We supply small appliances to a discount chain that reopens our price every year.
For next season the chain wants a robot vacuum cleaner for hard floors, to sell below €20.

1. Volume is 100,000 a year. The cost aim is €6.50 ex works. We expect to be asked for about 3% less each year, so bought parts must be catalogue types with more than one source.
2. It picks up dust, fluff, sand, sugar and crumbs from dry hard floors.
3. It gets itself away from walls and furniture unaided. Random coverage is enough.
4. It passes under low furniture: at most 75 mm high and 320 mm across, bristles aside.
5. It sweeps dirt from at least 15 mm beyond its own edge.
6. It travels at 0.2 m/s or more.
7. It runs 1.2 hours on a charge and recharges within 5 hours from a 5 V USB supply. Our stock cable has a 3.5 × 1.35 mm barrel plug. A light shows its state.
8. It holds 450 ml, or 0.1 kg, of dust. The user empties it without tools and without turning the machine over.
9. Empty mass is at most 0.9 kg.
10. The user can change the battery with an ordinary screwdriver. A battery put in backwards must do no harm.
11. Starting is from the top. A separate switch cuts every load for shipping.
12. The underside takes our dusting cloth. Its three hook strips are 30 mm wide and 47 mm long fore and aft, side by side at 80.5 mm pitch.
13. A violet glow falls on the floor near the machine's rear edge, as decoration only.
14. The maker is a plastics moulder with a hand assembly line. Its moulds can have two slides at most. The line has small presses and electric screwdrivers, and nothing may need adjusting there.

# The design

## What the price and the sofa decide

At €6.50 there is no money for navigation, so the machine has to turn away from walls by mechanics alone. The 75 mm height must hold wheels, blower, filter and dust in one stack. These two needs fix most of the layout.

Load case for the drive: the pieces may add up to 0.78 kg, and dust adds 0.1 kg, so the weight is 8.6 N. I put half of it, 4.3 N, on the driven wheels and take a tyre friction of 0.7.

## Leaving a wall with one motor

| Option | What it needs | Result |
|---|---|---|
| Two steered drive wheels | two drive motors and gearboxes, bump switches, a controller | loses on price |
| One motor, fixed wheels | one gearbox | stays at the first wall |
| Motor inside a swivelling turret | leads across an endless joint | needs slip rings |
| Fixed motor, upright spindle, free turret | one gearbox, a bevel pair in the turret | chosen |

The spindle comes down through the turret's axis, and a 20-tooth bevel gear drives a 12-tooth pinion on the axle. The same torque also tries to swing the turret, and the tyres' grip resists it.

The tyre crowns run 17.5 mm from the turret axis, on 13 mm radius. For a pull F, the spindle needs F × 13 × 20/12 = 21.7F N·mm. Holding the heading then loads one tyre with 1.12F. Each tyre grips 0.7 × 2.15 = 1.5 N, so the machine with a full bin pulls straight up to about 1.3 N. Against a wall the pull goes past that, one tyre slips, and the turret swings until the way is free. No sensor is involved.

## Gearing and torque

A 130-size motor wound for 15,000 rpm at 3.7 V loses about 3,000 rpm under load and runs at 12,000. Four stages of 12 to 38 teeth give 100.6 to 1, so the spindle turns at 119 rpm and the axle at 199 rpm. On 26 mm tyres that is 0.27 m/s.

The speed must last to the end of a charge. The board stops the machine at 3.2 V, and I allow 0.2 V for switches and leads. At 3.0 V the motor runs at 15,000 × 3.0/3.7 − 3,000 = 9,200 rpm, which gives 0.21 m/s. A 13,000 rpm winding would drop to 7,500 rpm and 0.17 m/s.

| Axis | Needs | Has |
|---|---|---|
| Spindle | 29 mN·m at tyre slip + 13 for the brushes = 42 | 45 rated, 280 peak |
| Each side brush | about 4 mN·m, an estimate | belt drive, which slips on a snag |
| Impeller | about 1 mN·m at 9,000 rpm | 1 rated, 5 peak |
| Rear wheels | free | plain bores on 2.5 mm pins |

The spindle's and the impeller's margins are under a tenth and rest on estimates. Both torques must be measured before release, and a stronger motor chosen if one falls short.

At 45 mN·m the last gear's teeth carry 45/9.5 = 4.7 N. On a 3 mm face at module 0.5 that is about 10 MPa at the root, against some 25 MPa for acetal in long running. Shafts and wheels run in greased plain bores. The weight goes from the roof of the well into the turret's thrust ring, so the spindle carries none of it.

## Brushes from the same motor

The third gear shaft comes up through the gearbox cover and carries a gear with a pulley. An identical twin meshes with it, so the two brushes turn in opposite senses. Each brush lies 83.5 mm from its pulley. Gears over that distance would need several idlers and would not slip when a brush snags. A 200 mm round belt does both jobs, stretched 6% over pulleys of 9.5 and 19 mm.

The brush axes lie 109 mm from the body's centre and the bristles reach 54 mm, so they sweep about 18 mm past the 145 mm rim at the front corners.

## Fitting the blower under the dust

The impeller lies flat, with its motor below it and the bin above. If the motor stood over a flat 2 mm floor, the whole machine would be 77.7 mm high. I let the motor hang into a dome whose inner floor is 9.7 mm lower, and the height comes to 68 mm. The dome stays 4.5 mm off the floor.

The 64 mm impeller has a tip speed of π × 0.064 × 150 = 30 m/s. I estimate a flow of 1.2 l/s. A throat of 72 × 12 mm carried straight up would give only 1.4 m/s, and sand would fall back. The liner therefore narrows to a riser of 16 × 11 mm, where the air runs at 6.8 m/s. A chimney in the bin keeps the dirt from dropping out again.

Two foam gaskets seal the bin and push it up with about 19 N (about 1,250 mm² of foam with solid plastic behind it × 15 kPa). Two arms on the bin hook under the shell against that push. The lid carries no load.

## Cell, switches and leads

The run needs 3.9 W × 1.2 h = 4.7 Wh. A cell of 1,200 mAh holds 4.4 Wh and would last 1.1 h. One 18650 cell of 3.7 V and 2,000 mAh holds 7.4 Wh and has many sources. About a tenth of that stays in it at 3.2 V, so it lasts 1.7 h when new and 1.4 h when it has aged to 80%. It lies behind a hatch with one screw. Two ribs with a gap of about 7.5 mm stand before the plus contact. The cell's 6.6 mm button passes between them and its flat end doesn't, so a reversed cell makes no contact.

A rocker in the underside cuts all loads, and a latching switch under the top button starts the machine. The long leads run in guides round the outside of the bin's well, away from the belts. No lead crosses a moving joint. The rocker's plug has three poles and the other four have two, so it can't change places with them.

The cloth's three seats lie between the mouth and the dome. Three 5 mm violet lamps near the rear rim light the floor.

## Materials and processes at 100,000 a year

Each plastic design gets its own mould, and none needs more than two slides.

| Pieces | Material | Process |
|---|---|---|
| Base, shell, lid, hatch, button, liner, wheel frames, turret carrier, axle cap, brush hubs, motor plate, blower cover | ABS | injection moulding; brush hubs then drilled |
| Bin and cover, filter ring, wheel hubs, impeller | PP | injection moulding |
| Gears, brush pulleys and shafts | acetal | injection moulding |
| Gearbox case and cover | PA6 | injection moulding, bearings included |
| Tyres | TPE | injection moulding, stretched over a rib |
| Light guide | clear PS | injection moulding |
| Axle, spindle, two gear shafts | steel C10C | cold heading, knurled |
| Cell contacts | phosphor bronze, brass | stamping |
| Filter, gaskets | felt, foam | die cutting |
| Board | FR4 | etching, soldering |

Gears pressed on the headed shafts stop on a collar or on the floor of their own bore, without gauging or clips. Where a mould's halves shut on each other, most of the edges lean 3 degrees.

Motors, cell, switches, lamps, belts, connectors, pins and screws are catalogue parts. The brushes' twelve nylon tufts are cut from bought filament and glued in.

## Building and servicing it

1. The gearbox is built on the bench and screwed over the turret well.
2. From below come the carrier, bevel gear, axle with wheels, and cap.
3. Brush shafts, pulleys and belts follow, then rear wheels, rocker, lamps and contacts.
4. The fan motor gets its plate and impeller on the bench. The plate is screwed down through three holes in the impeller.
5. Blower cover, liner, board, plugs, button and gaskets go in from above.
6. Six screws from below close the shell.
7. Cell, hatch, bin, lid and brushes come last. The user can remove all of these.

## Check against the brief

| Need | Verdict |
|---|---|
| €6.50, yearly reductions | not costed; quotes and a second source for each bought part are needed before release; served by one motor for wheels and brushes, no wall sensors, plain bearings, headed shafts and catalogue parts |
| Dust to crumbs | open; 6.8 m/s in the riser, but the mouth must be redrawn for coarse grit and larger crumbs, then tested |
| Leaves walls | to be tested; depends on tyre grip |
| 75 mm high, 320 mm across | met: 68 and 290 mm |
| 15 mm beyond the edge | met at the front corners, about 18 mm; missed at the sides, where the bristles end 5 mm inside the body's widest point; they must reach 5 + 15 = 20 mm further, and the brush axes must move too, as longer bristles alone would catch in the drive wheels |
| 0.2 m/s | met by calculation at the rated 3.7 V: 0.27 m/s; not shown at the end of a charge, where 0.21 m/s rests on assumed losses; to be measured at 3.2 V, and the cut-off raised if it is too slow |
| 1.2 h run | to be tested; 0.9 × 7.4 Wh / 3.9 W = 1.7 h with a new cell |
| 5 h charge | to be tested; 2.0 Ah / 0.5 A = 4 h, plus the slower end of the charge; the socket takes the 3.5 × 1.35 mm plug |
| State light | to be tested with the board's circuit; a light guide leads up from the board, but the lamp under it isn't in the model yet |
| 450 ml, 0.1 kg | missed; about 545 ml in all, but only about 220 ml lie below the chimney's top; chimney and filter must rise above the 450 ml level, with 75 − 68 = 7 mm of height left for it; 0.1 kg is in the load case |
| Emptying | met: lid and bin come out upward by hand |
| 0.9 kg | to be weighed; 0.70 kg budget, up to about 0.78 kg by pieces |
| Battery change, reversal | met: one screw, guard ribs |
| Start on top, full cut-off | met: button and rocker |
| Cloth | met for the strips: three seats of 31 × 48 mm at 80.5 mm; they lie 14 mm above the floor, and must come lower if the cloth doesn't reach it |
| Violet glow | met, with the three lamps bought in violet |
| Two slides, no adjusting | met: two slides at most, as for the belt grooves, and gears pressed to fixed stops; open: soldering, drilling and the felt's ultrasonic weld need more than presses and screwdrivers, so the maker must add tools or buy these pieces finished |

There is no stair sensor, so the machine will drive off an open step and may hit someone below. Floor sensors round the rim must cut and brake the drive motor, so that every wheel stops short of the edge, where the machine then waits to be fetched; they add cost, and the stopping distance has to be tested.

Trade-off I accept:
- The mouth is 3 mm off the floor, which rules out rugs and thresholds.

Air in that gap moves at only about 2 m/s, so coarse grit and rice are picked up poorly, and crumbs over 3 mm can't pass the lip. This stays open: the mouth needs openings in front and faster air.

The model that follows doesn't have the floor sensors, the state lamp, the redrawn bin and mouth or the longer bristles yet. Next:
1. Try the sensors at a step, with a full cell and the turret heading every way. This holds up the release.
2. Redraw the bin and the mouth, move the brushes and try the longer bristles. This holds it up too, as moulds may change. The drive motor must also turn the longer bristles, for which the spindle has only 45 − 42 = 3 mN·m in hand.

design.py (build123d, millimetres) builds the pieces and their assembly, and ends with product, the parts list, where each made piece names the folder of its shop programs. Part 1 of 3:

FILE: design.py
"""Slim bump-and-turn robot vacuum cleaner.

The pieces are drawn as the cleaner runs: +y forward, z up from the flat
underside (the sole)."""

import math
from functools import cache

from build123d import *


# Body
BODY_R = 145
HEIGHT = 54  # sole to top
CLEARANCE = 14  # floor to sole
SOLE_R = 134.5
BEVEL_Z = 6.5
SEAM_Z = 9
LIP_Z = 12
SHOULDER_Z = 35
TOP_R = 129
WALL = 2
SIDE_WALL = 2.2
THIN = 1.6  # wall of the inner mouldings
DRAFT, PIN_DRAFT = 0.7, 0.6
SHUT_DRAFT = 3  # of edges along which a mould's halves shut on each other
CORNER_R, THIN_R, RIB_R = WALL / 2, THIN / 2, WALL / 4  # inside corners between walls, between thin walls, and at the roots of ribs and bosses
TIGHT = 0.08  # press fit of the PP wheel hubs on their knurls, on the diameter; half of it on the fan motor's shaft
GEAR_TIGHT = 0.015  # press fits in acetal and PA6, as a share of the diameter
LOOSE = 0.14  # steel shafts in greased moulded bores, on the diameter
PLAY = 0.15  # end play of gears and pulleys, each side
VESTIGE = 0.5  # room over a gate's vestige
NOTCH_Y, NOTCH_W, NOTCH_SLANT = 10, 6, 20
BODY_SCREWS = [(s * x, y) for x, y in ((131, -6), (65.5, -112), (63.5, 115.5)) for s in (-1, 1)]
BODY_SCREW_WELL, BODY_SCREW_Z = 5.8, 30  # height
PATCH_W, PATCH_L, PATCH_PITCH, PATCH_Y, PATCH_DEPTH = 31, 48, 80.5, -14.5, 0.4
DIMPLES = [(0, 3), (-71, 0), (71, 0), (-71, -94), (71, -94)]
VENTS, VENT_W, VENT_PITCH, VENT_Z, VENT_H = 12, 4, 6.7, 23, 20
LAMP_R, LAMP_ANGLE, LAMP_SEAT_Z = 128, 13.5, 7.2
LAMPS = [(LAMP_R * math.sin(math.radians(k * LAMP_ANGLE)), -LAMP_R * math.cos(math.radians(k * LAMP_ANGLE))) for k in (-1, 0, 1)]
ROCKER_X, ROCKER_Y, POCKET_DEPTH = -116.5, -25.3, 5.5
ROCKER_CUT = (13, 19.2)  # standard cut-out of a 21 x 15 rocker switch; 0.2 longer in this wall

# Tapping screws: thread and length; their pilots are 0.8 d
SMALL, SHORT, LONG = 2.2, 6.5, 8
LARGE = 2.6

# Suction mouth
MOUTH_Y, MOUTH_DROP = 31, 11
MOUTH_FOOT, MOUTH_TIP, MOUTH_HOLE = (87, 25), (79, 19), (74, 14)
THROAT = (72, 12)
# The liner narrows to a riser in which the fan's 1.2 l/s run at 6.8 m/s: enough for sand, sugar and crumbs.
RISER, FUNNEL_ZS = (16, 11), (-8.5, 1)
LINER_Z, LINER_W = 7, 90
LINER_SCREWS = [(x, 13) for x in (-28, 0, 28)]

# Cell bay, for one 18650 cell
BAY_Y, BAY_L, BAY_W, BAY_H = 61, 72, 19.4, 21
CELL_D, CELL_L, CELL_Z = 18.4, 65, 11.3
HATCH_L, HATCH_W, HATCH_SCREW_X, TAB_W, TAB_Z = 76, 22, 46.5, 9, 3.5
TAB_POCKET_W, TAB_POCKET_END = 13, 53.5
TONGUE_W = 8
CONTACT_X, CONTACT_Z, CONTACT_W, CONTACT_T, CONTACT_HOLE = 28.5, 29, 6, 0.4, 2.4
CONTACT_R, CONTACT_BENDS, CONTACT_TAG, CONTACT_LEG, CONTACT_TIP = 1, (97, 40), 7, 16.3, 3.5
PLUS_T, PLUS_BENDS, PLUS_LEG, PLUS_TIP = 0.8, (90, 30), 18.5, 3
# Two ribs stand before the plus contact: the cell's 6.6 x 1.2 button passes between them, its flat end doesn't.
GUARD_PITCH, GUARD_PROUD, MARK_X = 9, 0.75, 20

# Turret
TURRET_Y, WELL_D, WELL_DEPTH = 104.5, 57, 15
DRIVE_D, DRIVE_W, DRIVE_GAP, DRIVE_SEAT, DRIVE_CROWN, DRIVE_RIBS = 26, 11, 12.5, 19, 5, 30
AXLE_Z = DRIVE_D / 2 - CLEARANCE
AXLE_D, AXLE_L = 2.5, 40
AXLE_SEAT_D, AXLE_SEAT, AXLE_BEARING = 3, (4, 8.5), (9.3, 12.1)  # from the turret's middle
COLLAR_H, COLLAR_W, BORE_FLOOR = 0.8, 0.7, 0.8  # every pressed gear stops on a headed collar or on its bore's floor
CARRIER_L, CARRIER_W, CARRIER_TOP = 39, 23, 8
CAP_Z, CAP_SCREW_X, CAP_SEAT_Z, BARREL_D, BARREL_Z = -6.5, 14.5, -4.2, 13, -4
FINAL_MODULE, FINAL_TEETH, FINAL_FACE = 0.8, (12, 20), 3
SPINDLE_D, SPINDLE_Z, SPINDLE_L = 3, 2, 36

# Rear wheels
REAR_X, REAR_Y, REAR_D, REAR_W, REAR_SEAT, REAR_RIBS = 84, -70.5, 31, 14, 24, 26
REAR_Z = REAR_D / 2 - CLEARANCE
REAR_PIN_D, REAR_PIN_L = 2.5, 28
ARCH_W, ARCH_L = 19.5, 34
FRAME_W, FRAME_L, FRAME_H, FRAME_WINDOW = 33, 45, 2.5, 5.8
FRAME_SCREWS, FRAME_BOSS_D, FRAME_BOSS_Z, FRAME_SCREW_Z = [(13.9, 10), (-13.9, -10)], 4.4, 4.2, 5.7
TYRE_STRETCH, TYRE_RIB_W, TYRE_RIB_H = 0.7, 2, 0.6

# Side brushes
BRUSH_X, BRUSH_Y, RECESS_D, RECESS_DEPTH = 85.5, 68, 44, 4
HUB_D, HUB_Z, HUB_TOP, HUB_SEAT_Z = 29, -9, 1.5, -6.6
TUFTS, TUFT_D, TUFT_L, TUFT_TILT, TUFT_SET, TUFT_R, TUFT_Z = 6, 2.6, 47, 15, 6, 14.8, -3.6  # the floor bends the tips up by 1.5
BRUSH_ANGLES = (15, 38)
STUB_D, STUB_FLATS, STUB_Z = 6.5, 4.6, -5
TOWER_Z, BRUSH_SHAFT_D, BRUSH_JOURNAL_D, BRUSH_FLAT = 39, 4.6, 6.9, 1.85
BRUSH_PLAY, BRUSH_END_Z, PULLEY_TOP = 0.3, 43.8, 45.2
BELT_D, BELT_Z, SMALL_PULLEY_D, BIG_PULLEY_D = 1.5, 43.2, 9.5, 19  # at the cord's middle; this cord needs a groove's floor of 8 or more
PULLEY_LIP = 0.35  # beyond the cord's middle; the small pulleys' flanges leave room for a belt to pass between them

# Gearbox: four stages of 12 to 38 teeth, 100.6 to 1 at the spindle
MODULE, PINION, WHEEL, TWIN, SHIFT, BACKLASH = 0.5, 12, 38, 24, 0.3, 0.06
STAGE = MODULE * (PINION + WHEEL) / 2
TWIN_X = MODULE * TWIN / 2
GEAR_Y = TURRET_Y - math.sqrt(STAGE**2 - TWIN_X**2)
THIRD_X, SECOND_X, FIRST_X = (-TWIN_X - k * STAGE for k in range(3))
WHEEL_W, PINION_W, GEAR_HUB_D, GEAR_HUB_H, FIRST_FACE, FIRST_TOP = 2.5, 3.6, 4.4, 3.4, 2.5, 5.4
MOTOR_PINION_BACK, MOTOR_PINION_END = 10, 12.6
CASE_Z = WELL_DEPTH + WALL
OUTPUT_Z, THIRD_Z, SECOND_Z = 19.2, 22.8, 26
OUTPUT_W, OUTPUT_HUB_H = 3, 6.9
THRUST_PLAY = 0.05  # behind the first bevel gear, which its pinion pushes up
MOTOR_Z, COVER_Z = 28.2, 38
TWIN_Z = COVER_Z + 2 * PLAY
PIN_D, PIN_L, PIN_Z, PULLEY_SHAFT_Z, PULLEY_SHAFT_L, IDLER_Z, IDLER_BOSS_Z = 2, 18, 18.4, 17.4, 27, 31, 21.5
GEAR_BORE, PULLEY_SEAT_D = PIN_D + 0.12, PIN_D + 0.15  # the bore runs on a plain pin, and is tight on the pulley shaft's knurled seat
CRADLE_PLAY, CRADLE_XS, END_BOSS_D = 0.25, (-4, -16), 10.5  # takes 130 cans to 20.4 x 15.4, with a rear boss to 10
MOTOR_X = FIRST_X - 15
CASE_SCREWS = [(-30, GEAR_Y - 15.2, 90), (-45, GEAR_Y + 15.2, 270), (16.2, GEAR_Y - 2, 180)]  # x, y, way to the wall
SPIGOT_D, SPIGOT_H, SPIGOT_PLAY, SPIGOT_FLOAT = 3.9, 0.9, 0.1, 0.5  # round each of those screws
CASE_FEET = [(20, TURRET_Y + 2, 180), (-23, GEAR_Y + 19, 270), (-52, GEAR_Y - 19, 90)]

# Motors: the usual 130 and 320 cans
MOTOR_SHAFT_D, MOTOR_BOSS_D = 2, 6.1
DRIVE_CAN_D, DRIVE_CAN_FLATS, DRIVE_CAN_L, DRIVE_SHAFT_L, DRIVE_TAG_X = 20.1, 15.1, 25, 9, 6.6
FAN_CAN_D, FAN_CAN_L, FAN_SHAFT_L, FAN_SCREW_X, FAN_TAG_X = 24.4, 18.3, 8, 8.5, 8

# Blower
FAN_Y, DOME_D, DOME_TOP_D, DOME_DROP = -68, 42, 35, 9.5
FAN_Z, PLATE_D, PLATE_SCREW_R = 14, 61, 26.5
IMPELLER_D, IMPELLER_EYE, IMPELLER_Z, BLADES, BLADE_H, BLADE_START = 64, 38, 18.6, 15, 9.6, 5.5
IMPELLER_DISC = 2.2  # stiff against the blades' pull, which dishes it toward the motor plate's screws
SCROLL_R, SCROLL_STEP, DUCT_W, SCROLL_Z, BLOWER_Z, INLET_D = 35, 3, 88, 16, 31, 34
BLOWER_SCREWS = [(-50, -72, 0), (43.6, -73, 172), (-50, -122, 0), (50, -123, 180)]
WIRE_GATES, GATE_W = [(8, -103.3, 10), (18, -109.1, 0)], 6

# Bin and lid
FOAM, FOAM_FITTED = 4, 2.85  # extra-soft closed-cell EPDM sponge, drawn unsqueezed: at 15 kPa the gaskets push 19 N on the bin's latches
BIN_W, BIN_FRONT, BIN_REAR, BIN_STEP, BIN_TOP, BIN_WALL, BIN_CORNERS = 172, 44.5, -102, -22.5, 49.5, 1.2, (14, 44)
BIN_Z, SHELF_Z = LINER_Z + THIN + FOAM_FITTED, BLOWER_Z + FOAM_FITTED
BIN_COVER_T, BIN_PLAY, BIN_LEAD, GRIP_Y = 1.4, 0.65, 1.6, -2
CHIMNEY_Z, FILTER_Y, FILTER_D, FILTER_T, FILTER_LAND, PLENUM = 34, -61, 75, 1, 2.5, 3.5
FILTER_Z = SHELF_Z + BIN_WALL + PLENUM
RING_Z, RING_H, EYE_D, PEG_W, PEG_BARB = FILTER_Z + 0.85 * FILTER_T, 4, 7, 3.5, 0.45
PEG_CREST = SHELF_Z - RING_Z - PEG_BARB
LATCH_YS, LATCH_Z, LATCH_W, PAD_OUT, PAD_RAMP = (17, -40), 38.5, 9, 1.35, 2.4
LOOP_W, LOOP_T, LOOP_Z = 16, 2.2, 34.5
LATCHES = [(side * BIN_W / 2, y, 90 - 90 * side) for side in (-1, 1) for y in LATCH_YS]
# Two arms on the bin hook 1.2 under the shell with square barbs; a finger in each recess presses one in with about 5 N.
HOLD_Y, HOLD_Z, HOLD_W, HOLD_GAP, HOLD_T, HOLD_BARB = -9, 38.7, 16, 4.2, 2.4, 1.2
HOLD_EDGE = HOLD_GAP + HOLD_T + 0.5
HOLDS = [(side * BIN_W / 2, HOLD_Y, 90 - 90 * side) for side in (-1, 1)]
FINGER_L, FINGER_W = 23, 22
# The bin's well: a wall of the base up to GUIDE_Z, and a collar of the shell down to it.
GUIDE_Z, GUIDE_T, TIE_Z, WELL_END_X = BLOWER_Z + 0.3, 1.25, 21, 15.5
LID_LAP, LID_T, LID_TONGUE_X, LID_TONGUE_W, LID_TONGUE_L = 6.5, 1.6, 62, 14, 2.6
LID_TONGUES = [(side * LID_TONGUE_X, BIN_FRONT + LID_LAP, 90) for side in (-1, 1)]
CATCH_W, CATCH_T, CATCH_Z, CATCH_EDGE, CATCH_BARB, SCOOP_L, SCOOP_W, SCOOP_Z = 32, 1.3, 38, 4.85, 0.8, 15, 20, 45.5
CATCH_PLACE = Location((0, BIN_REAR - LID_LAP, 0), (0, 0, 270))

# Board and what stands on it
BOARD_Y, BOARD_Z, BOARD_L, BOARD_W, BOARD_T = 62, 34, 76, 28, 1.6
BOARD_TOP = BOARD_Z + BOARD_T
BOARD_SCREWS, BOARD_HOLE = [(-11, 55.5), (11, 68.5)], 2.4
BUTTON_Y, BUTTON_D, BUTTON_TRAVEL, COLLAR_Z = 65, 16, 2.5, 50
SWITCH_W, SWITCH_H, SWITCH_OUT, SWITCH_STEM, SWITCH_PINS = 8.5, 8.2, 12.5, 3.3, (2.5, 5, 3, 2)
JACK_AT, JACK_W, JACK_H, GUIDE_AT, GUIDE_D = (-20, 62), 8, 14, (20, 62), 3
JACK_PINS = [(0, 2.5), (0, -2.5), (2.8, 0)]  # tip, sleeve, break contact
SOCKETS = {"cell": (22, 71.3, 180), "fan": (33.5, 54, 90), "lamps": (33.5, 63.5, 90), "drive": (-34.5, 67.5, 270), "rocker": (-34.5, 56.25, 90)}
SOCKET_PITCH, SOCKET_SIZE, SOCKET_OFFSET, PLUG_TOP = 2.5, (4.9, 5.75, 7), -0.525, 9.8  # JST XH; its length is that beyond the outer pins
# The two-pole sockets all have plus on pin 1; the rocker's has a third, empty pole, so that its lead changes places with no other.
POLES = {name: 3 if name == "rocker" else 2 for name in SOCKETS}
WIRE_D, WIRE_BEND, WIRE_PITCH = 1.2, 4, 1.3
LEAD_X, LEAD_FRONT, LEAD_REAR, LEAD_Z = 101, 53, -106.25, 14  # the leads' way round the well
WIRE_GUIDES = [(LEAD_X, -48, 0), *[spot for side in (-1, 1) for spot in ((side * LEAD_X, 26, 0), (side * 60, LEAD_FRONT, 90))]]

SLOPE, PIN_SLOPE, SHUT_SLOPE = (math.tan(math.radians(angle)) for angle in (DRAFT, PIN_DRAFT, SHUT_DRAFT))
UP = (Align.CENTER, Align.CENTER, Align.MIN)


# ---------------------------------------------------------------- features


def outline(*corners):
    """A polygon through (x, y) or (x, y, corner radius)."""
    with BuildSketch() as shape:
        Polygon(*[c[:2] for c in corners], align=None)
        for x, y, *radius in corners:
            if radius:
                fillet(shape.vertices().sort_by_distance((x, y, 0))[0], radius[0])
    return shape.sketch


def oblong(width, length, radius=0, at=(0, 0)):
    with BuildSketch() as shape:
        with Locations(at):
            RectangleRounded(width, length, radius) if radius else Rectangle(width, length)
    return shape.sketch


def turned(*corners):
    """The revolve about z of an outline in (r, z)."""
    with BuildPart() as body:
        revolve(Plane.XZ * outline(*corners), Axis.Z)
    return body.part


def drawn(sketch, start, end, draft=DRAFT):
    """The sketch at height start, extruded to end and narrowing by the draft."""
    root = Plane((0, 0, start), z_dir=(0, 0, end - start))
    body = Solid.extrude(sketch.face().translate((0, 0, start)), (0, 0, end - start))
    sides = [face for face in body.faces() if abs(face.normal_at().Z) < 0.5]
    return body.draft(sides, root, draft) if draft else body


def flared(first, start, last, end):
    """A ruled loft between two sketches at two heights."""
    return Solid.make_loft([Pos(0, 0, start) * first.wire(), Pos(0, 0, end) * last.wire()], ruled=True)


def post(d, root, tip, lead=0.3):
    """A drafted boss or peg, d across at its chamfered tip."""
    way = math.copysign(lead, tip - root)
    return turned((0, root), (d / 2 + SLOPE * abs(tip - root), root), (d / 2, tip - way), (d / 2 - lead, tip), (0, tip))


def rooted(body, radius, floor=WALL, way=1):
    """What of the body rises (way 1) or hangs (-1) from a floor at that height, with a fillet round its foot."""
    box, level = body.bounding_box(), floor - 0.02 * way
    slab = drawn(oblong(box.size.X + 6 * radius, box.size.Y + 6 * radius, at=(box.center().X, box.center().Y)), level, level - way * HEIGHT, 0)
    whole = slab.fuse(body)
    foot = whole.edges().filter_by(Plane.XY).filter_by_position(Axis.Z, level - 0.01, level + 0.01)
    return whole.fillet(radius, [edge for edge in foot if edge not in slab.edges()]).cut(slab)


def blunted(body, radius, end):
    """The body with the edges of its top (end 1) or bottom (-1) rounded."""
    face = max(body.faces(), key=lambda face: end * face.normal_at().Z)
    return body.fillet(radius, face.edges())


def bore(d, mouth, end, lead=0.3):
    """A pin hole with a lead-in at its mouth."""
    way = math.copysign(lead, end - mouth)
    return turned((0, mouth), (d / 2 + lead, mouth), (d / 2, mouth + way), (d / 2, end), (0, end))


def bearing(d, mouth, end, lead=0.3):
    """A drafted hole with a lead-in, d across at its far end."""
    way, r = math.copysign(lead, end - mouth), d / 2 + PIN_SLOPE * abs(end - mouth)
    return turned((0, mouth), (r + lead, mouth), (r, mouth + way), (d / 2, end), (0, end))


def pilot(screw, mouth, end):
    """The hole for a tapping screw, 0.8 d across where its thread bites."""
    return bearing(0.8 * screw - 2 * PIN_SLOPE * (abs(end - mouth) - 3), mouth, end)


def rod(d, start, end, lead=0.25):
    return turned((0, start), (d / 2 - lead, start), (d / 2, start + lead), (d / 2, end - lead), (d / 2 - lead, end), (0, end))


def pressed(d):
    """The bore that grips a shaft of diameter d."""
    return d - round(GEAR_TIGHT * d, 2)


def across(width, *corners):
    """An outline in (x, z), extruded to both sides of y = 0."""
    return Solid.extrude(Plane.XZ.offset(-width / 2) * outline(*corners).face(), (0, -width, 0))


def lug(width, reach):
    """An ear round the origin that runs to a wall at x = reach."""
    with BuildSketch() as shape:
        Circle(width / 2)
        Rectangle(reach, width, align=(Align.MIN, Align.CENTER))
    return shape.sketch


def placed(spots):
    return Locations(*[Location((x, y, 0), (0, 0, angle)) for x, y, angle in spots])


def polar(radius, angle):
    return radius * math.cos(angle), radius * math.sin(angle)


def flank(module, teeth, shift, beyond=0.0):
    """(radius, half angle of the tooth) at the root, and at the start, middle and tip of a 20 degree involute."""
    pressure, pitch = math.radians(20), module * teeth / 2
    base, root, tip = pitch * math.cos(pressure), pitch - (1.25 - shift) * module, pitch + (1 + shift + beyond) * module
    involute = lambda angle: math.tan(angle) - angle
    at_base = (module * (math.pi / 2 + 2 * shift * math.tan(pressure)) - BACKLASH) / (2 * pitch) + involute(pressure)
    half = lambda radius: at_base - involute(math.acos(min(base / radius, 1)))
    start = max(base, root)
    return [(radius, half(radius)) for radius in (root, start, 0.55 * start + 0.45 * tip, tip)]


@cache
def spur(teeth, shift):
    """The outline of a spur gear, with a tooth on +x."""
    root, start, middle, tip = flank(MODULE, teeth, shift)
    step = 2 * math.pi / teeth
    at = lambda point, side: polar(point[0], side * point[1])
    with BuildLine() as tooth:
        for side in (-1, 1):
            if start[0] > root[0]:
                Line(at(root, side), at(start, side))
            ThreePointArc(at(start, side), at(middle, side), at(tip, side))
        Line(at(tip, -1), at(tip, 1))
        Line(at(root, 1), polar(root[0], step - root[1]))
    with BuildSketch() as gear:
        add(Face(Wire([edge.rotate(Axis.Z, 360 * k / teeth) for k in range(teeth) for edge in tooth.edges()])))
    return gear.sketch


def bevel(module, teeth, mate, shift, face, back):
    """A straight bevel gear with its apex at the origin, its back at z = back and a tooth on +x."""
    cone = math.atan2(teeth, mate)
    distance, virtual = module * math.hypot(teeth, mate) / 2, teeth / math.cos(cone)
    along, out = Vector(math.sin(cone), 0, math.cos(cone)), Vector(math.cos(cone), 0, -math.sin(cone))
    toe = 1 - face / distance
    heel_tip, heel_root = (along * distance + out * module * (depth + shift) for depth in (1, -1.45))
    points = flank(module, virtual, shift, beyond=0.15)

    def gap(size):
        def at(point, side):
            u, v = polar(point[0], side * (math.pi / virtual - point[1]))
            return (along * distance + out * (u - module * virtual / 2) + Vector(0, v, 0)) * size

        root, start, middle, tip = points
        peak = at((tip[0] + module / 2, math.pi / virtual), 1)
        edges = [Edge.make_line(at(root, -1), at(root, 1)), Edge.make_line(at(tip, -1), peak), Edge.make_line(peak, at(tip, 1))]
        for side in (-1, 1):
            edges.append(Edge.make_three_point_arc(at(start, side), at(middle, side), at(tip, side)))
            if start[0] > root[0]:
                edges.append(Edge.make_line(at(root, side), at(start, side)))
        return Wire(edges)

    with BuildPart() as gear:
        add(turned((0, toe * heel_root.Z), (toe * heel_root.X, toe * heel_root.Z), (toe * heel_tip.X, toe * heel_tip.Z), (heel_tip.X, heel_tip.Z), (heel_tip.X, back), (0, back)))
        with PolarLocations(0, teeth, 180 / teeth):
            add(Solid.make_loft([gap(toe - 0.05), gap(1.2)], ruled=True), mode=Mode.SUBTRACT)
    return gear.part


def scroll(grow=0.0):
    """The blower's room: three quarter circles of growing radius, the tongue, and the duct to the vents."""
    s, tongue, corner, end = SCROLL_STEP / 2, 3.5, 8, FAN_Y - 90
    r = SCROLL_R + s + grow
    side, back = DUCT_W / 2 + grow, FAN_Y - SCROLL_R - 2 * tongue + grow
    with BuildSketch() as shape:
        with BuildLine():
            first = CenterArc((s, FAN_Y + s), r, -90, 90)
            CenterArc((-s, FAN_Y + s), r + SCROLL_STEP, 0, 90)
            last = CenterArc((-s, FAN_Y - s), r + 2 * SCROLL_STEP, 90, 90)
            bend = CenterArc((DUCT_W / 2 - corner, back - corner - grow), corner + grow, 0, 90)
            Polyline(last @ 1, (-side, end), (side, end), bend @ 0)
            Line(bend @ 1, (s, back))
            ThreePointArc((s, back), (s - tongue + grow, FAN_Y - SCROLL_R - tongue), first @ 0)
        make_face()
    return shape.sketch


def bin_plan(grow=0.0, rear=BIN_REAR, rear_corner=BIN_CORNERS[1]):
    x, front, corner = BIN_W / 2 + grow, BIN_FRONT + grow, BIN_CORNERS[0] + grow
    return outline((-x, rear - grow, rear_corner + grow), (x, rear - grow, rear_corner + grow), (x, front, corner), (-x, front, corner))


def eared(lap, reach, half, corner, grow):
    """The bin's plan, wider by lap, with an ear over each of its arms."""
    x, out, half, corner, inner = BIN_W / 2 + lap + grow, BIN_W / 2 + reach + grow, half + grow, corner + grow, 3 - grow
    ear = (x, HOLD_Y - half, inner), (out, HOLD_Y - half, corner), (out, HOLD_Y + half, corner), (x, HOLD_Y + half, inner)
    side = [(x, BIN_REAR - lap - grow, BIN_CORNERS[1] + lap + grow), *ear, (x, BIN_FRONT + lap + grow, BIN_CORNERS[0] + lap + grow)]
    return outline(*side, *[(-u, v, radius) for u, v, radius in reversed(side)])


def lid_plan(grow=0.0):
    return eared(LID_LAP, FINGER_L + 2.5, FINGER_W / 2 + 2.5, 8, grow)


def well_plan(grow=0.0):
    return eared(BIN_PLAY + 0.15, HOLD_EDGE + HOLD_BARB + 0.6, HOLD_W / 2 + 1.2, 1.2, grow)


def case_plan(grow=0.0):
    end, half, front = MOTOR_X - DRIVE_CAN_L - 0.15, 11, TURRET_Y + 11.3
    with BuildSketch() as shape:
        add(outline((end, GEAR_Y - half, 1), (12, GEAR_Y - half, 6), (12, front, 11), (-8, front, 10), (-16, GEAR_Y + half, 5), (end, GEAR_Y + half, 1)))
        if grow:
            offset(amount=grow)
    return shape.sketch


def notch_plan(side, grow=0.0):
    """The slanted notch in one side of the rim."""
    x, lean, half = SOLE_R + 0.7 - grow, math.tan(math.radians(NOTCH_SLANT)), NOTCH_W / 2 + grow
    inner, outer = NOTCH_Y + grow * lean, NOTCH_Y - (BODY_R + 5 - SOLE_R) * lean
    return outline((side * x, inner - half, 1 + grow), (side * (BODY_R + 5), outer - half), (side * (BODY_R + 5), outer + half), (side * x, inner + half, 1 + grow))


def arch(grow=0.0, start=-1):
    """The room of a rear wheel."""
    with BuildPart() as room:
        add(drawn(oblong(ARCH_W + 2 * grow, ARCH_L + 2 * grow, 3 + grow), start, 25))
        with Locations((0, 0, REAR_Z)):
            Cylinder(ARCH_L / 2 + 0.4 + grow, 2 * ARCH_W, rotation=(0, 90, 0), mode=Mode.INTERSECT)
        fillet(room.faces().sort_by(Axis.Z)[-1].edges(), CORNER_R + grow)
    return room.part


def dome(inset, top):
    foot, crown = DOME_D / 2 - inset, DOME_TOP_D / 2 - inset
    lean = (foot - crown) / (DOME_DROP - 0.8)
    return turned((0, top), (foot + lean * top, top), (crown + lean * inset, inset - DOME_DROP + 0.8, 3.2 - inset), (6, inset - DOME_DROP, 60), (0, inset - DOME_DROP))


def rocker_pocket(grow, start):
    mouth = oblong(21 + 2 * grow, 28.5 + 2 * grow, 2.5 + grow, (ROCKER_X - 1, ROCKER_Y))
    floor = oblong(17 + 2 * grow, 25.5 + 2 * grow, 1.2 + grow, (ROCKER_X, ROCKER_Y))
    return flared(mouth, start, floor, POCKET_DEPTH + grow)


def tab_plan():
    """The hatch's neck and screw tab."""
    start, neck, half, end = BAY_L / 2 + 0.6, HATCH_L / 2 + 3, TAB_W / 2, HATCH_SCREW_X + TAB_W / 2
    wide = half + 1.3
    return outline((start, -wide), (neck, -wide), (neck, -half), (end, -half, half - 0.5), (end, half, half - 0.5), (neck, half), (neck, wide), (start, wide))


def tab_pocket(start, grow=0.0):
    end = TAB_POCKET_END + grow
    return oblong(end - start, TAB_POCKET_W + 2 * grow, 0.8 + grow, ((start + end) / 2, 0))


# ---------------------------------------------------------------- housing


def make_base():
    lip = BODY_R - SIDE_WALL - 0.2
    skin = ((0, 0), (SOLE_R, 0, 0.6), (BODY_R - 0.05, BEVEL_Z, 1), (BODY_R, SEAM_Z))
    within = turned((0, 1), (SOLE_R - 0.3, 1), (lip - 0.6, BEVEL_Z - 0.6), (lip - 1, SHOULDER_Z), (0, SHOULDER_Z))
    brushes = Locations((-BRUSH_X, BRUSH_Y), (BRUSH_X, BRUSH_Y))
    wheels = ((-REAR_X, REAR_Y), (REAR_X, REAR_Y))
    roof, ledge = BAY_H + THIN, 3.4
    with BuildPart() as base:
        add(turned(*skin, (lip, SEAM_Z), (lip - 0.05, LIP_Z - 0.4), (lip - 0.4, LIP_Z), (lip - 1.3, LIP_Z), (lip - 1.5, BEVEL_Z), (SOLE_R - 0.6, WALL, 2), (0, WALL)))
        for side in (-1, 1):  # rim notches
            add(drawn(notch_plan(side, WALL + 0.4), LIP_Z + 1, SEAM_Z), mode=Mode.SUBTRACT)
            add(drawn(notch_plan(side, WALL), 1, SEAM_Z) & turned((0, 1), (SOLE_R, 1), (BODY_R - 1, BEVEL_Z + 0.3), (BODY_R - 1, SEAM_Z), (0, SEAM_Z)))
            add(drawn(notch_plan(side), -1, LIP_Z + 1), mode=Mode.SUBTRACT)

        # What rises inside
        with Locations((0, TURRET_Y)):
            add(rooted(turned((0, 1), (WELL_D / 2 + WALL, 1), (WELL_D / 2 + WALL - 0.3, CASE_Z, 2), (0, CASE_Z)), CORNER_R))
        with brushes:
            top = RECESS_DEPTH + WALL
            add(rooted(turned((0, 1), (RECESS_D / 2 + 1.8, 1), (RECESS_D / 2 - 1, top, 2), (5.4, top, 1), (4.9, TOWER_Z, 0.8), (0, TOWER_Z)), CORNER_R))
        with Locations(*wheels):
            add([rooted(arch(1.8, 1), CORNER_R), rooted(drawn(oblong(REAR_PIN_L + 4, 6.2, 1), 1, REAR_Z + 3.2), RIB_R)])
            with Locations(*FRAME_SCREWS):
                add(rooted(post(FRAME_BOSS_D + 3, 1, FRAME_SCREW_Z), RIB_R))
        with Locations((0, BAY_Y)):
            add(rooted(drawn(oblong(HATCH_L + 4, HATCH_W + 3.4, 3), 1, ledge), RIB_R))
            add(rooted(blunted(drawn(oblong(BAY_L + 2 * THIN, BAY_W + 2 * THIN, 2.6), 1, roof), THIN, 1), THIN_R, ledge))
            add(rooted(drawn(tab_pocket(BAY_L / 2 - 1, THIN), 1, TAB_Z + THIN), THIN_R))
            with Locations((HATCH_SCREW_X, 0)):
                add(post(5.2, TAB_Z, TAB_Z + LONG))
            with Locations((-CONTACT_X, 0), (CONTACT_X, 0)):
                add(post(5.2, BAY_H, CONTACT_Z))
        with Locations(*BOARD_SCREWS):
            add(post(5.2, BAY_H, BOARD_Z))
        with Locations(*LINER_SCREWS):
            add(rooted(post(5.2, 1, LINER_Z), RIB_R))
        with Locations(*LAMPS):
            add(rooted(post(8.4, 1, LAMP_SEAT_Z), RIB_R))
        with Locations(*BODY_SCREWS):
            add(rooted(post(8.8, 1, BODY_SCREW_Z + WALL + 1.2), RIB_R))
        for x, y, _ in CASE_FEET:
            with Locations((x, y)):
                floor = CASE_Z if math.hypot(x, y - TURRET_Y) < WELL_D / 2 else WALL
                add(rooted(post(5.6, floor - 1, MOTOR_Z - THIN), RIB_R, floor))
        add(rooted(rocker_pocket(1.8, 1), CORNER_R))
        add(rooted(drawn(scroll(1.8), 1, SCROLL_Z) - drawn(scroll(), SCROLL_Z, 0), THIN_R) & within)
        with placed(BLOWER_SCREWS):
            add([rooted(post(5.6, 1, SCROLL_Z), RIB_R), drawn(oblong(3.4, 1.5, at=(3.4, 0)), 1, SCROLL_Z - 2)])
        with Locations((0, FAN_Y)):
            with PolarLocations(PLATE_SCREW_R, 3, 90):
                add(rooted(post(5.2, 1, FAN_Z), RIB_R))

        # The bin's well, which the blower closes at the rear; ribs tie it to the side screws
        top, duct = GUIDE_Z - 0.3, DUCT_W / 2
        with BuildPart(mode=Mode.PRIVATE) as well:
            add(rooted(drawn(well_plan(1.35), 1, top, 0.55) - drawn(well_plan(), top, 0, 0.55), RIB_R))
            for left, start, end in ((-duct - 2.3, top, SCROLL_Z), (-duct - 1, top, 0)):
                add(drawn(oblong(WELL_END_X - left, 20, at=((WELL_END_X + left) / 2, BIN_REAR)), start, end), mode=Mode.SUBTRACT)
        add([well.part, Pos(WELL_END_X + 0.8, BIN_REAR - 0.5) * post(3, 1, SCROLL_Z)])
        start, (end, y) = BIN_W / 2 + HOLD_EDGE + HOLD_BARB + 1.1, BODY_SCREWS[1]
        for side in (-1, 1):
            tie = rooted(drawn(oblong(end - 3.5 - start, 1.5, at=(side * (start + end - 3.5) / 2, y)), 1, TIE_Z, 0.55), THIN_R)
            add(tie - drawn(oblong(3, 4, at=(side * LEAD_X, y)), TIE_Z, LEAD_Z - 0.8))

        # Dome and suction mouth
        with Locations((0, FAN_Y)):
            add(dome(0, 1))
            add(dome(1.8, WALL + 1), mode=Mode.SUBTRACT)
        with BuildPart(mode=Mode.PRIVATE) as mouth:
            add(flared(oblong(*MOUTH_FOOT, 8), 0, oblong(MOUTH_TIP[0] + 1, MOUTH_TIP[1] + 0.5, 5), -MOUTH_DROP))
            fillet(mouth.faces().sort_by(Axis.Z)[0].edges(), 1.8)
        with Locations((0, MOUTH_Y)):
            add([mouth.part, rooted(drawn(oblong(MOUTH_FOOT[0] + 0.4, MOUTH_FOOT[1] + 0.4, 8.2), 1, LINER_Z), RIB_R)])
            inner = oblong(MOUTH_FOOT[0] - 3.6, MOUTH_FOOT[1] - 3.6, 6.2)
            add(flared(inner, 0, oblong(MOUTH_HOLE[0] + 3, MOUTH_HOLE[1] + 2.2, 3.4), 1.8 - MOUTH_DROP), mode=Mode.SUBTRACT)
            add(flared(oblong(MOUTH_FOOT[0] - 3.3, MOUTH_FOOT[1] - 3.3, 6.35), LINER_Z + 1, inner, 0), mode=Mode.SUBTRACT)
            add(drawn(oblong(*MOUTH_HOLE, 2.4), -MOUTH_DROP - 1, 0, 0), mode=Mode.SUBTRACT)

        # Wells and pockets in the sole
        with Locations((0, TURRET_Y)):
            r = WELL_D / 2
            add(turned((0, -1), (r + 0.9, -1), (r + 0.9, 0), (r, 0, 0.8), (r - 0.25, WELL_DEPTH, 1), (0, WELL_DEPTH)), mode=Mode.SUBTRACT)
            add(bore(8.2, CASE_Z, 0, 0.4), mode=Mode.SUBTRACT)
        with brushes:
            r, journal, neck = RECESS_D / 2, BRUSH_JOURNAL_D / 2 + 0.15, BRUSH_SHAFT_D / 2 + 0.15
            recess = ((0, -1), (r + 0.6, -1), (r, 0), (r - 2.4, RECESS_DEPTH, 1.5), (journal + 0.4, RECESS_DEPTH), (journal, RECESS_DEPTH + 0.4))
            add(turned(*recess, (journal - 0.35, TOWER_Z - 3.8), (neck, TOWER_Z - 2.8), (neck, TOWER_Z + 1), (0, TOWER_Z + 1)), mode=Mode.SUBTRACT)
        with Locations(*wheels):
            add(arch(), mode=Mode.SUBTRACT)
            Box(REAR_PIN_L + 0.5, REAR_PIN_D + LOOSE, 2 * REAR_Z, mode=Mode.SUBTRACT)
            with Locations((0, 0, REAR_Z)):
                Cylinder((REAR_PIN_D + LOOSE) / 2, REAR_PIN_L + 0.5, rotation=(0, 90, 0), mode=Mode.SUBTRACT)
            with Locations(*FRAME_SCREWS):
                add([bearing(FRAME_BOSS_D + 0.25, 0, FRAME_BOSS_Z, 0.15), bore(SMALL + 0.3, FRAME_SCREW_Z, 0, 0.2)], mode=Mode.SUBTRACT)
        with Locations((0, BAY_Y)):
            add([drawn(oblong(HATCH_L + 0.4, HATCH_W + 0.4, 1.2), 0, THIN), blunted(drawn(oblong(BAY_L, BAY_W, 1), 0, BAY_H), 0.7, 1), drawn(tab_pocket(BAY_L / 2 - 2), 0, TAB_Z)], mode=Mode.SUBTRACT)
            guard = across(2, (CELL_L / 2 - GUARD_PROUD, BAY_H + 0.5), (CELL_L / 2 - GUARD_PROUD + 0.15, 8), (BAY_L / 2 + 0.4, TAB_Z + 0.2), (BAY_L / 2 + 0.4, BAY_H + 0.5))
            with GridLocations(0, GUARD_PITCH, 1, 2):
                add(guard & drawn(oblong(2 * BAY_L, 1.5), BAY_H + 0.5, TAB_Z))
            marks = oblong(6, 1.2, at=(-MARK_X, 0)), oblong(6, 1.2, at=(MARK_X, 0)), oblong(1.2, 6, at=(MARK_X, 0))
            add([drawn(mark, BAY_H, BAY_H + 0.3, 0) for mark in marks], mode=Mode.SUBTRACT)  # minus and plus
            with Locations((-HATCH_L / 2 - 0.2, 0)):  # window for the hatch's tongue
                with BuildSketch(Plane.XZ.offset(-BAY_Y), mode=Mode.PRIVATE) as window:
                    add(outline((0, 0), (3, 0), (3, 4.4), (-4, 4.4), (-4, WALL), (0, WALL)))
                add(Solid.extrude(Plane.XZ.offset(-TONGUE_W / 2 - 0.4) * window.sketch_local.face(), (0, -TONGUE_W - 0.8, 0)), mode=Mode.SUBTRACT)
            with Locations((-CELL_L / 2 - 1.1, 0, BAY_H - 1), (CELL_L / 2 + 1.1, 0, BAY_H - 1)):
                Box(3.6, CONTACT_W + 0.6, 4, align=UP, mode=Mode.SUBTRACT)
            with Locations((HATCH_SCREW_X, 0)):
                add(pilot(SMALL, TAB_Z, TAB_Z + LONG - 1.4), mode=Mode.SUBTRACT)
            with Locations((-CONTACT_X, 0), (CONTACT_X, 0)):
                add(pilot(SMALL, CONTACT_Z, BAY_H + 1.2), mode=Mode.SUBTRACT)
        add(rocker_pocket(0, 0), mode=Mode.SUBTRACT)
        with Locations((ROCKER_X, ROCKER_Y, 1)):
            Box(ROCKER_CUT[0], ROCKER_CUT[1] + 0.2, 10, align=UP, mode=Mode.SUBTRACT)
        with Locations(*[(k * PATCH_PITCH, PATCH_Y) for k in (-1, 0, 1)]):  # polished seats for the cloth's hook strips
            add(drawn(oblong(PATCH_W, PATCH_L), 0, PATCH_DEPTH, 10), mode=Mode.SUBTRACT)
        with Locations(*DIMPLES):
            add(turned((0, 0), (2, 0), (1.3, 0.9), (0, 0.9)), mode=Mode.SUBTRACT)

        # Holes
        with Locations(*BODY_SCREWS):
            r, seat = BODY_SCREW_WELL / 2, BODY_SCREW_Z + WALL
            add(turned((0, 0), (r, 0), (r - 0.32, BODY_SCREW_Z), (1.45, BODY_SCREW_Z), (1.45, seat), (3.1, seat), (3.1, seat + 0.8), (3.4, seat + 1.2), (0, seat + 1.2)), mode=Mode.SUBTRACT)
        with Locations(*LAMPS):
            add([bore(5.1, LAMP_SEAT_Z, 0, 0.2), turned((0, 0), (3.1, 0), (2.7, 4.3), (0, 4.3))], mode=Mode.SUBTRACT)
        with Locations(*BOARD_SCREWS):
            add(pilot(SMALL, BOARD_Z, roof), mode=Mode.SUBTRACT)
        with Locations(*LINER_SCREWS):
            add(pilot(SMALL, LINER_Z, 1.5), mode=Mode.SUBTRACT)
        for x, y, _ in CASE_FEET:
            with Locations((x, y)):
                add(pilot(LARGE, MOTOR_Z - THIN, CASE_Z if math.hypot(x, y - TURRET_Y) < WELL_D / 2 else 8), mode=Mode.SUBTRACT)
        with placed(BLOWER_SCREWS):
            add(pilot(LARGE, SCROLL_Z, WALL), mode=Mode.SUBTRACT)
        with Locations((0, FAN_Y)):
            with PolarLocations(PLATE_SCREW_R, 3, 90):
                add(pilot(SMALL, FAN_Z, WALL), mode=Mode.SUBTRACT)
        with placed(WIRE_GATES):
            add(drawn(oblong(GATE_W, 5), SCROLL_Z + 1, 3), mode=Mode.SUBTRACT)

        # Guides for the leads
        with placed(WIRE_GUIDES):
            with GridLocations(4.2, 0, 2, 1):
                add(rooted(drawn(oblong(1.5, 5, 0.4), 1, LEAD_Z + 4), RIB_R))
    return base.part


def shell_skin(inset, start):
    """The shell as a solid, or the room inside it."""
    lean = math.atan2(BODY_R - TOP_R, HEIGHT - SHOULDER_Z)
    knee, brow = inset * math.tan(lean / 2), inset * math.tan(math.pi / 4 - lean / 2)
    return turned((0, start), (BODY_R - inset, start), (BODY_R - 0.4 - inset, SHOULDER_Z + 1 - knee, 7 - inset), (TOP_R - brow, HEIGHT - min(inset, WALL), 12 - inset), (0, HEIGHT - min(inset, WALL)))


def barb_room():
    """Under the floor of a finger recess; the bin's wall lies at x = 0."""
    return drawn(oblong(HOLD_EDGE + HOLD_BARB + 1.4, HOLD_W + 1.2, 0.6, ((HOLD_EDGE + HOLD_BARB - 0.6) / 2, 0)), HOLD_Z, GUIDE_Z, -SHUT_DRAFT)


def scoop(grow=0.0):
    """The room for the finger that presses the lid's catch."""
    start, end = CATCH_EDGE - (0 if grow else 1), CATCH_EDGE + SCOOP_L + grow
    half, corner = SCOOP_W / 2 + grow, 7 + grow
    return CATCH_PLACE * drawn(outline((start, -half), (end, -half, corner), (end, half, corner), (start, half)), HEIGHT, SCOOP_Z - grow, SHUT_DRAFT)


def tongue_windows(start, lean=0.0):
    """The ways for the lid's tongues under the shell's top, from y = start, and at their top from lean further."""
    edge, under, foot = BIN_FRONT + LID_LAP + 0.3, HEIGHT - WALL, HEIGHT - LID_T - WALL
    window = across(LID_TONGUE_W + 1, (start, foot), (edge + 3.5, foot), (edge + 3.5, under), (edge, under), (edge, HEIGHT - LID_T), (start + lean, HEIGHT - LID_T))
    return [Location((side * LID_TONGUE_X, 0, 0), (0, 0, 90)) * window for side in (-1, 1)]


def make_shell():
    ledge, under, seat = HEIGHT - LID_T, HEIGHT - WALL, BODY_SCREW_Z + WALL
    within = shell_skin(1, SEAM_Z)
    pocket = lambda grow: oblong(2 * (LOOP_T + 1.2 + grow), LOOP_W + 3 + 2 * grow, 1 + grow)
    recess = lambda grow: oblong(FINGER_L + 8 + 2 * grow, FINGER_W + 2 * grow, 6 + grow, (FINGER_L / 2 - 4, 0))
    with BuildPart() as shell:
        add(shell_skin(0, SEAM_Z))
        add(shell_skin(SIDE_WALL, SEAM_Z), mode=Mode.SUBTRACT)
        for side in (-1, 1):
            add(drawn(notch_plan(side, WALL + 0.4), HEIGHT, SEAM_Z) & within)
            add(flared(notch_plan(side), SEAM_Z, notch_plan(side, 0.55), HEIGHT), mode=Mode.SUBTRACT)
        with Locations(Location((0, -BODY_R + 15, VENT_Z), (90, 0, 0))):
            with GridLocations(VENT_PITCH, 0, VENTS, 1):
                add(drawn(oblong(VENT_W, VENT_H, 0.9), 20, 0), mode=Mode.SUBTRACT)

        # Screw bosses, each tied to the wall
        for x, y in BODY_SCREWS:
            spot = Location((x, y, 0), (0, 0, math.degrees(math.atan2(y, x))))
            add([spot * post(5.9, HEIGHT, seat) & within, spot * drawn(oblong(12, 1.7, at=(8, 0)), HEIGHT, seat + 2, 0.55) & within])
        with Locations(*BODY_SCREWS):
            add(pilot(LARGE, seat, HEIGHT - 5.5), mode=Mode.SUBTRACT)

        # Ledge for the lid, and the collar of the bin's well with its pockets and finger recesses
        add([drawn(lid_plan(0.25 + WALL), HEIGHT - 1, ledge - WALL), drawn(bin_plan(BIN_PLAY + GUIDE_T), ledge, GUIDE_Z), scoop(THIN) & within])
        with placed(LATCHES):
            add(drawn(pocket(GUIDE_T), ledge, GUIDE_Z))
        with placed(HOLDS):
            add([drawn(recess(THIN), ledge, HOLD_Z), drawn(oblong(2 * (HOLD_EDGE + HOLD_BARB + 0.8 + GUIDE_T), HOLD_W + 2 + 2 * GUIDE_T, 2.2), HOLD_Z, GUIDE_Z)])
        start, (end, y) = BIN_W / 2 + FINGER_L + 0.5, BODY_SCREWS[1]
        add([drawn(oblong(end - 2 - start, 1.3, at=(side * (start + end - 2) / 2, y)), HEIGHT, HOLD_Z + 0.5, 0.55) & within for side in (-1, 1)])
        add([drawn(lid_plan(0.3), HEIGHT, ledge), drawn(bin_plan(BIN_PLAY), HEIGHT, GUIDE_Z - 1), drawn(bin_plan(BIN_PLAY + BIN_LEAD), ledge, ledge - BIN_LEAD - 0.3, 45)], mode=Mode.SUBTRACT)
        with placed(LATCHES):
            add([drawn(pocket(0), HEIGHT, LOOP_Z - 1.7), drawn(pocket(1.4), ledge, ledge - 1.7, 45)], mode=Mode.SUBTRACT)
        with placed(HOLDS):
            add([drawn(recess(0), HEIGHT, HOLD_Z + THIN), drawn(oblong(2 * HOLD_EDGE, HOLD_W + 0.8, 0.6), HOLD_Z + THIN, HOLD_Z, 0), barb_room()], mode=Mode.SUBTRACT)
        slot = CATCH_PLACE * drawn(oblong(CATCH_EDGE + 2, CATCH_W + 1.2, 0.5, (CATCH_EDGE / 2 - 1, 0)), HEIGHT, ledge - WALL, 0)
        add([slot, scoop(), *tongue_windows(BIN_FRONT)], mode=Mode.SUBTRACT)

        # Button collar, charging port and light guide
        with Locations((0, BUTTON_Y)):
            add(post(BUTTON_D + 3.6, under + 0.5, COLLAR_Z))
            add(bore(BUTTON_D + 0.8, COLLAR_Z, HEIGHT), mode=Mode.SUBTRACT)
        with Locations(JACK_AT):
            jack = BOARD_TOP + JACK_H + 0.4
            add(post(12, under + 0.5, jack))
            add(turned((0, jack), (4.4, jack), (5, HEIGHT), (0, HEIGHT)), mode=Mode.SUBTRACT)  # takes the plug's grip
        with Locations(GUIDE_AT):
            add(post(GUIDE_D + 3, under + 0.5, COLLAR_Z))
            add(bore(GUIDE_D, COLLAR_Z, HEIGHT), mode=Mode.SUBTRACT)
    return shell.part


def catch_width():
    """The body between the two sides of the lid's catch."""
    return drawn(oblong(20, CATCH_W), HEIGHT - LID_T, CATCH_Z - 1, SHUT_DRAFT)


def make_lid():
    """It carries no load: two tongues hold its front, and a U-spring with square barbs its rear, which a finger releases with about 6 N."""
    under, hook, t = HEIGHT - LID_T, HEIGHT - WALL - 0.15, CATCH_T
    face, knee, tip = CATCH_EDGE - 0.25, CATCH_EDGE - 1.25, CATCH_EDGE + CATCH_BARB
    outside = (-t, under), (0.15 - t, CATCH_Z, 2), (knee, CATCH_Z, 2), (face, under)
    inside = (face - t, under), (knee - t + 0.1, CATCH_Z + t, 0.8), (0.15, CATCH_Z + t, 0.8), (0, under)
    with BuildPart(mode=Mode.PRIVATE) as catch:
        add(across(CATCH_W + 2, *outside, *inside))
        with GridLocations(0, CATCH_W - 2, 1, 2):
            add(across(5, (face - 0.8, hook - 4.5), (tip, hook - 0.5), (tip, hook), (face - 0.8, hook)))
        add(catch_width(), mode=Mode.INTERSECT)
        add([drawn(oblong(t, CATCH_W, at=(face - t / 2, 0)), under, HEIGHT - 0.2), drawn(oblong(2.4, SCOOP_W - 4, 0.6, (face, 0)), under, HEIGHT - 0.2)])
    tongue = across(LID_TONGUE_W, (-1.6, under), (-1.6, hook - 1.3), (LID_TONGUE_L, hook - 1.3), (LID_TONGUE_L, hook - 0.5), (LID_TONGUE_L - 0.8, hook), (0, hook), (0, under))
    with BuildPart() as lid:
        add(drawn(lid_plan(), under, HEIGHT))
        chamfer(lid.faces().sort_by(Axis.Z)[-1].edges(), 0.4)
        add(CATCH_PLACE * catch.part)
        with placed(LID_TONGUES):
            add(tongue)
    return lid.part


def make_hatch():
    with BuildPart() as hatch:
        add(drawn(oblong(HATCH_L, HATCH_W, 1), THIN, 0))
        add(drawn(tab_plan(), TAB_Z, 0.1))
        with Locations((HATCH_L / 2 + 2.6, 0, 0)):
            Box(12, 14, TAB_Z - 1.5, align=(Align.MIN, Align.CENTER, Align.MIN), mode=Mode.SUBTRACT)
        with Locations((HATCH_SCREW_X, 0)):
            add(bore(SMALL + 0.3, TAB_Z - 1.5, TAB_Z, 0.2), mode=Mode.SUBTRACT)
        with Locations((-HATCH_L / 2, 0)):  # tongue
            tongue = outline((0.3, 1), (1.5, 1), (1.5, 3.5), (-3, 3.5), (-3, WALL + 0.5), (-2.4, WALL + 0.1), (0, WALL + 0.1), (0, THIN))
            add(Solid.extrude(Plane.XZ.offset(-TONGUE_W / 2) * tongue.face(), (0, -TONGUE_W, 0)))
        add(drawn(oblong(1.3, 9, 0.4, (HATCH_L / 2 - 4, 0)), 0, 0.8), mode=Mode.SUBTRACT)  # nail groove
    return hatch.part

def make_mouth_liner():
    top, tip, (low, high) = LINER_Z + THIN, 1 - MOUTH_DROP, FUNNEL_ZS
    mouth, riser = oblong(THROAT[0] - 0.5, THROAT[1] - 0.5, 1.3), oblong(RISER[0] + 0.1, RISER[1] + 0.1, 1.3)
    start, end = RISER[0] / 2 + 2.2, THROAT[0] / 2 - 0.3
    with BuildPart() as liner:
        add(drawn(oblong(LINER_W, 35, 6, (0, -4.6)), top, LINER_Z))  # flange
        add(rooted(drawn(oblong(THROAT[0] + 2.1, THROAT[1] + 2.1, 2.5), LINER_Z + 0.1, tip), THIN_R, LINER_Z, -1))
        add([drawn(mouth, tip, low, 0), flared(mouth, low, riser, high), drawn(riser, high, top)], mode=Mode.SUBTRACT)
        with PolarLocations(0, 2):  # cored out over both slopes of the funnel
            over = across(2 * THROAT[1], (RISER[0] / 2, high + 1.7), (THROAT[0] / 2, low + 1.7), (THROAT[0] / 2, top), (RISER[0] / 2, top))
            pocket = drawn(oblong(end - start, THROAT[1] - 1, 1.3, ((start + end) / 2, 0)), top, tip) & over
            add(blunted(pocket, THIN_R, -1), mode=Mode.SUBTRACT)
        with Locations(*[(x, y - MOUTH_Y) for x, y in LINER_SCREWS]):
            add(bore(SMALL + 0.3, top, LINER_Z, 0.2), mode=Mode.SUBTRACT)
    return liner.part


def make_wheel_frame():
    with BuildPart() as frame:
        add(drawn(oblong(FRAME_W, FRAME_L, 8), 0, -FRAME_H, 8))
        fillet(frame.faces().sort_by(Axis.Z)[0].edges(), 1.4)
        add(drawn(oblong(ARCH_W + 0.2, ARCH_L + 0.2, 3.1), -FRAME_H, 0, 2), mode=Mode.SUBTRACT)
        add(drawn(oblong(REAR_PIN_L + 0.4, FRAME_WINDOW, 0.3), -FRAME_H, -1.2, 2), mode=Mode.SUBTRACT)
        Box(REAR_PIN_L, REAR_PIN_D - 0.7, 2 * FRAME_H, mode=Mode.SUBTRACT)  # narrower than the pin, which it keeps in
        with Locations(*FRAME_SCREWS):  # bosses, screwed from inside
            add(post(FRAME_BOSS_D, -1, FRAME_BOSS_Z, 0.2))
            add(pilot(SMALL, FRAME_BOSS_Z, FRAME_SCREW_Z - SHORT - 0.6), mode=Mode.SUBTRACT)
    return frame.part


def make_button():
    top, stem = HEIGHT - 0.3, BOARD_TOP + SWITCH_OUT
    r, foot = BUTTON_D / 2, BOARD_TOP + SWITCH_H + BUTTON_TRAVEL + 0.3
    with BuildPart() as button:
        rim = ((r - 0.06, top, 0.8), (r, COLLAR_Z - 0.5), (r + 1.2, COLLAR_Z - 0.5), (r + 1.2, COLLAR_Z - 1.7), (r - 1.2, COLLAR_Z - 1.7), (r - 1.3, top - 1.5))
        add(turned((0, top), *rim, (3.2, top - 1.5), (3.1, foot), (0, foot)))
        with Locations((0, 0, foot)):
            Box(SWITCH_STEM - 0.04, SWITCH_STEM - 0.04, stem - foot, align=UP, mode=Mode.SUBTRACT)
        add(bore(2.6, foot, top - 1.3, 0.1), mode=Mode.SUBTRACT)
    return button.part


def make_light_guide():
    r, foot = GUIDE_D / 2 - 0.03, BOARD_TOP + 2
    with BuildPart() as guide:
        add(turned((0, foot), (r - 0.14, foot), (r, COLLAR_Z - 1.2), (r + 1, COLLAR_Z - 1.2), (r + 1, COLLAR_Z), (r, COLLAR_Z), (r, HEIGHT - 1.1), (r - 0.3, HEIGHT - 0.2), (0, HEIGHT - 0.2)))
    return guide.part


# ---------------------------------------------------------------- wheels and turret


def tyre_rib(r, z):
    """The corners, upward, of the rib that keeps a tyre on a rim of radius r."""
    half = TYRE_RIB_W / 2
    return (r, z - half - TYRE_RIB_H), (r + TYRE_RIB_H, z - half), (r + TYRE_RIB_H, z + half), (r, z + half + TYRE_RIB_H)


def tyre(seat, diameter, width, crown, drops, ribs):
    """A cross-ribbed tyre as moulded, from z = 0 to width, largest at z = crown, where it is grooved for the hub's rib."""
    r = diameter / 2
    with BuildPart() as ring:
        add(turned((seat / 2, 0), (r - drops[0], 0, 1), (r, crown, 9), (r - drops[1], width, 1.6), (seat / 2, width), *reversed(tyre_rib(seat / 2, crown))))
        with PolarLocations(r, ribs):
            Box(1.8, 0.9, 3 * width, mode=Mode.SUBTRACT)
    return ring.part


def make_drive_tyre():
    return tyre(DRIVE_SEAT, DRIVE_D + 0.1, DRIVE_W, DRIVE_CROWN, (0.3, 0.9), DRIVE_RIBS)


def make_rear_tyre():
    r, middle = REAR_D / 2, REAR_W / 2
    with BuildPart() as ring:
        add(tyre(REAR_SEAT, REAR_D + 0.1, REAR_W, middle, (0.6, 0.6), REAR_RIBS))
        add(turned((r - 0.2, middle), (r + 0.3, middle - 0.5), (r + 0.3, middle + 0.5)), mode=Mode.SUBTRACT)  # seam round the crown
    return ring.part


def make_drive_hub():
    """z runs outward from the tyre's inner side."""
    r, out, nose = (DRIVE_SEAT + TYRE_STRETCH) / 2, DRIVE_W, AXLE_BEARING[1] + 0.3 - DRIVE_GAP
    with BuildPart() as hub:
        rim = ((r - 1.5, out - 3), (r - 1.3, 0), (r - 0.08, 0), *tyre_rib(r, DRIVE_CROWN), (r - 0.1, out - 0.5), (r - 0.5, out))
        add(turned((0, nose), (2.7, nose), (2.9, out - 3), *rim, (r - 1.8, out), (r - 2.8, out - 1.5), (0, out - 1.5)))
        add(bore(AXLE_D - TIGHT, nose, AXLE_L / 2 - DRIVE_GAP), mode=Mode.SUBTRACT)
    return hub.part


def make_rear_hub():
    r, half, nose = (REAR_SEAT + TYRE_STRETCH) / 2, REAR_W / 2, ARCH_W / 2 - 0.45
    waist = (REAR_PIN_D + LOOSE) / 2
    side = ((waist + 0.1, nose - 0.3), (waist + 0.4, nose), (2.9, nose), (3, 0.8), (r - 1.6, 0.8), (r - 1.5, half), (r - 0.5, half), (r - 0.1, half - 0.4))
    with BuildPart() as hub:
        add(turned(*side, *reversed(tyre_rib(r, 0)), *[(x, -z) for x, z in reversed(side)], (waist, 0)))
    return hub.part


def axle_bearings():
    with BuildPart() as holes:
        with Locations((0, 0, AXLE_Z)):
            Cylinder((AXLE_D + LOOSE) / 2, 2 * CARRIER_W, rotation=(90, 0, 0))
    return holes.part


def bearing_pads(end):
    """Pads outside and inside both walls, from the parting toward z = end, which lengthen the axle's greased bearings."""
    inner, outer = AXLE_BEARING
    with BuildPart() as pads:
        with Locations((0, (CARRIER_W / 2 - 1 + outer) / 2, AXLE_Z)):
            Cylinder(2.7, outer - CARRIER_W / 2 + 1, rotation=(90, 0, 0))
        add(drawn(oblong(10, 2 * CARRIER_W), AXLE_Z, end, 0), mode=Mode.INTERSECT)
        root = SLOPE * abs(end - AXLE_Z)
        add(drawn(oblong(4.4, CARRIER_W / 2 - 0.6 - inner + root, at=(0, (CARRIER_W / 2 - 0.6 + inner - root) / 2)), end, AXLE_Z))
        mirror(about=Plane.XZ)
    return pads.solids()


def make_turret_carrier():
    under = CARRIER_TOP - THIN
    with BuildPart() as carrier:
        add(drawn(oblong(CARRIER_L, CARRIER_W, CARRIER_W / 2 - 0.5), AXLE_Z, CARRIER_TOP))
        fillet(carrier.faces().sort_by(Axis.Z)[-1].edges(), 1.2)
        add(blunted(drawn(oblong(CARRIER_L - 3, CARRIER_W - 3, CARRIER_W / 2 - 2), AXLE_Z, under), THIN_R, 1), mode=Mode.SUBTRACT)
        # Hub and thrust ring, which bears on the well's roof
        hub, ring = post(SPINDLE_D + 3.4, under, WELL_DEPTH - 0.5), turned((5.05, under), (6.85, under), (6.7, WELL_DEPTH - 0.05), (5.2, WELL_DEPTH - 0.05))
        add([rooted(hub, THIN_R, CARRIER_TOP), rooted(ring, THIN_R, CARRIER_TOP)])
        add(bearing(SPINDLE_D + LOOSE, under, WELL_DEPTH - 0.5), mode=Mode.SUBTRACT)
        with placed([(CAP_SCREW_X, 0, 0), (-CAP_SCREW_X, 0, 180)]):
            add([rooted(post(5, under + 0.5, AXLE_Z), RIB_R, under, -1), drawn(oblong(2.6, 1.4, at=(3, 0)), under + 0.5, AXLE_Z + 1.2)])
            add(pilot(SMALL, AXLE_Z, under), mode=Mode.SUBTRACT)
        add(bearing_pads(under + 0.5))
        add(axle_bearings(), mode=Mode.SUBTRACT)
    return carrier.part
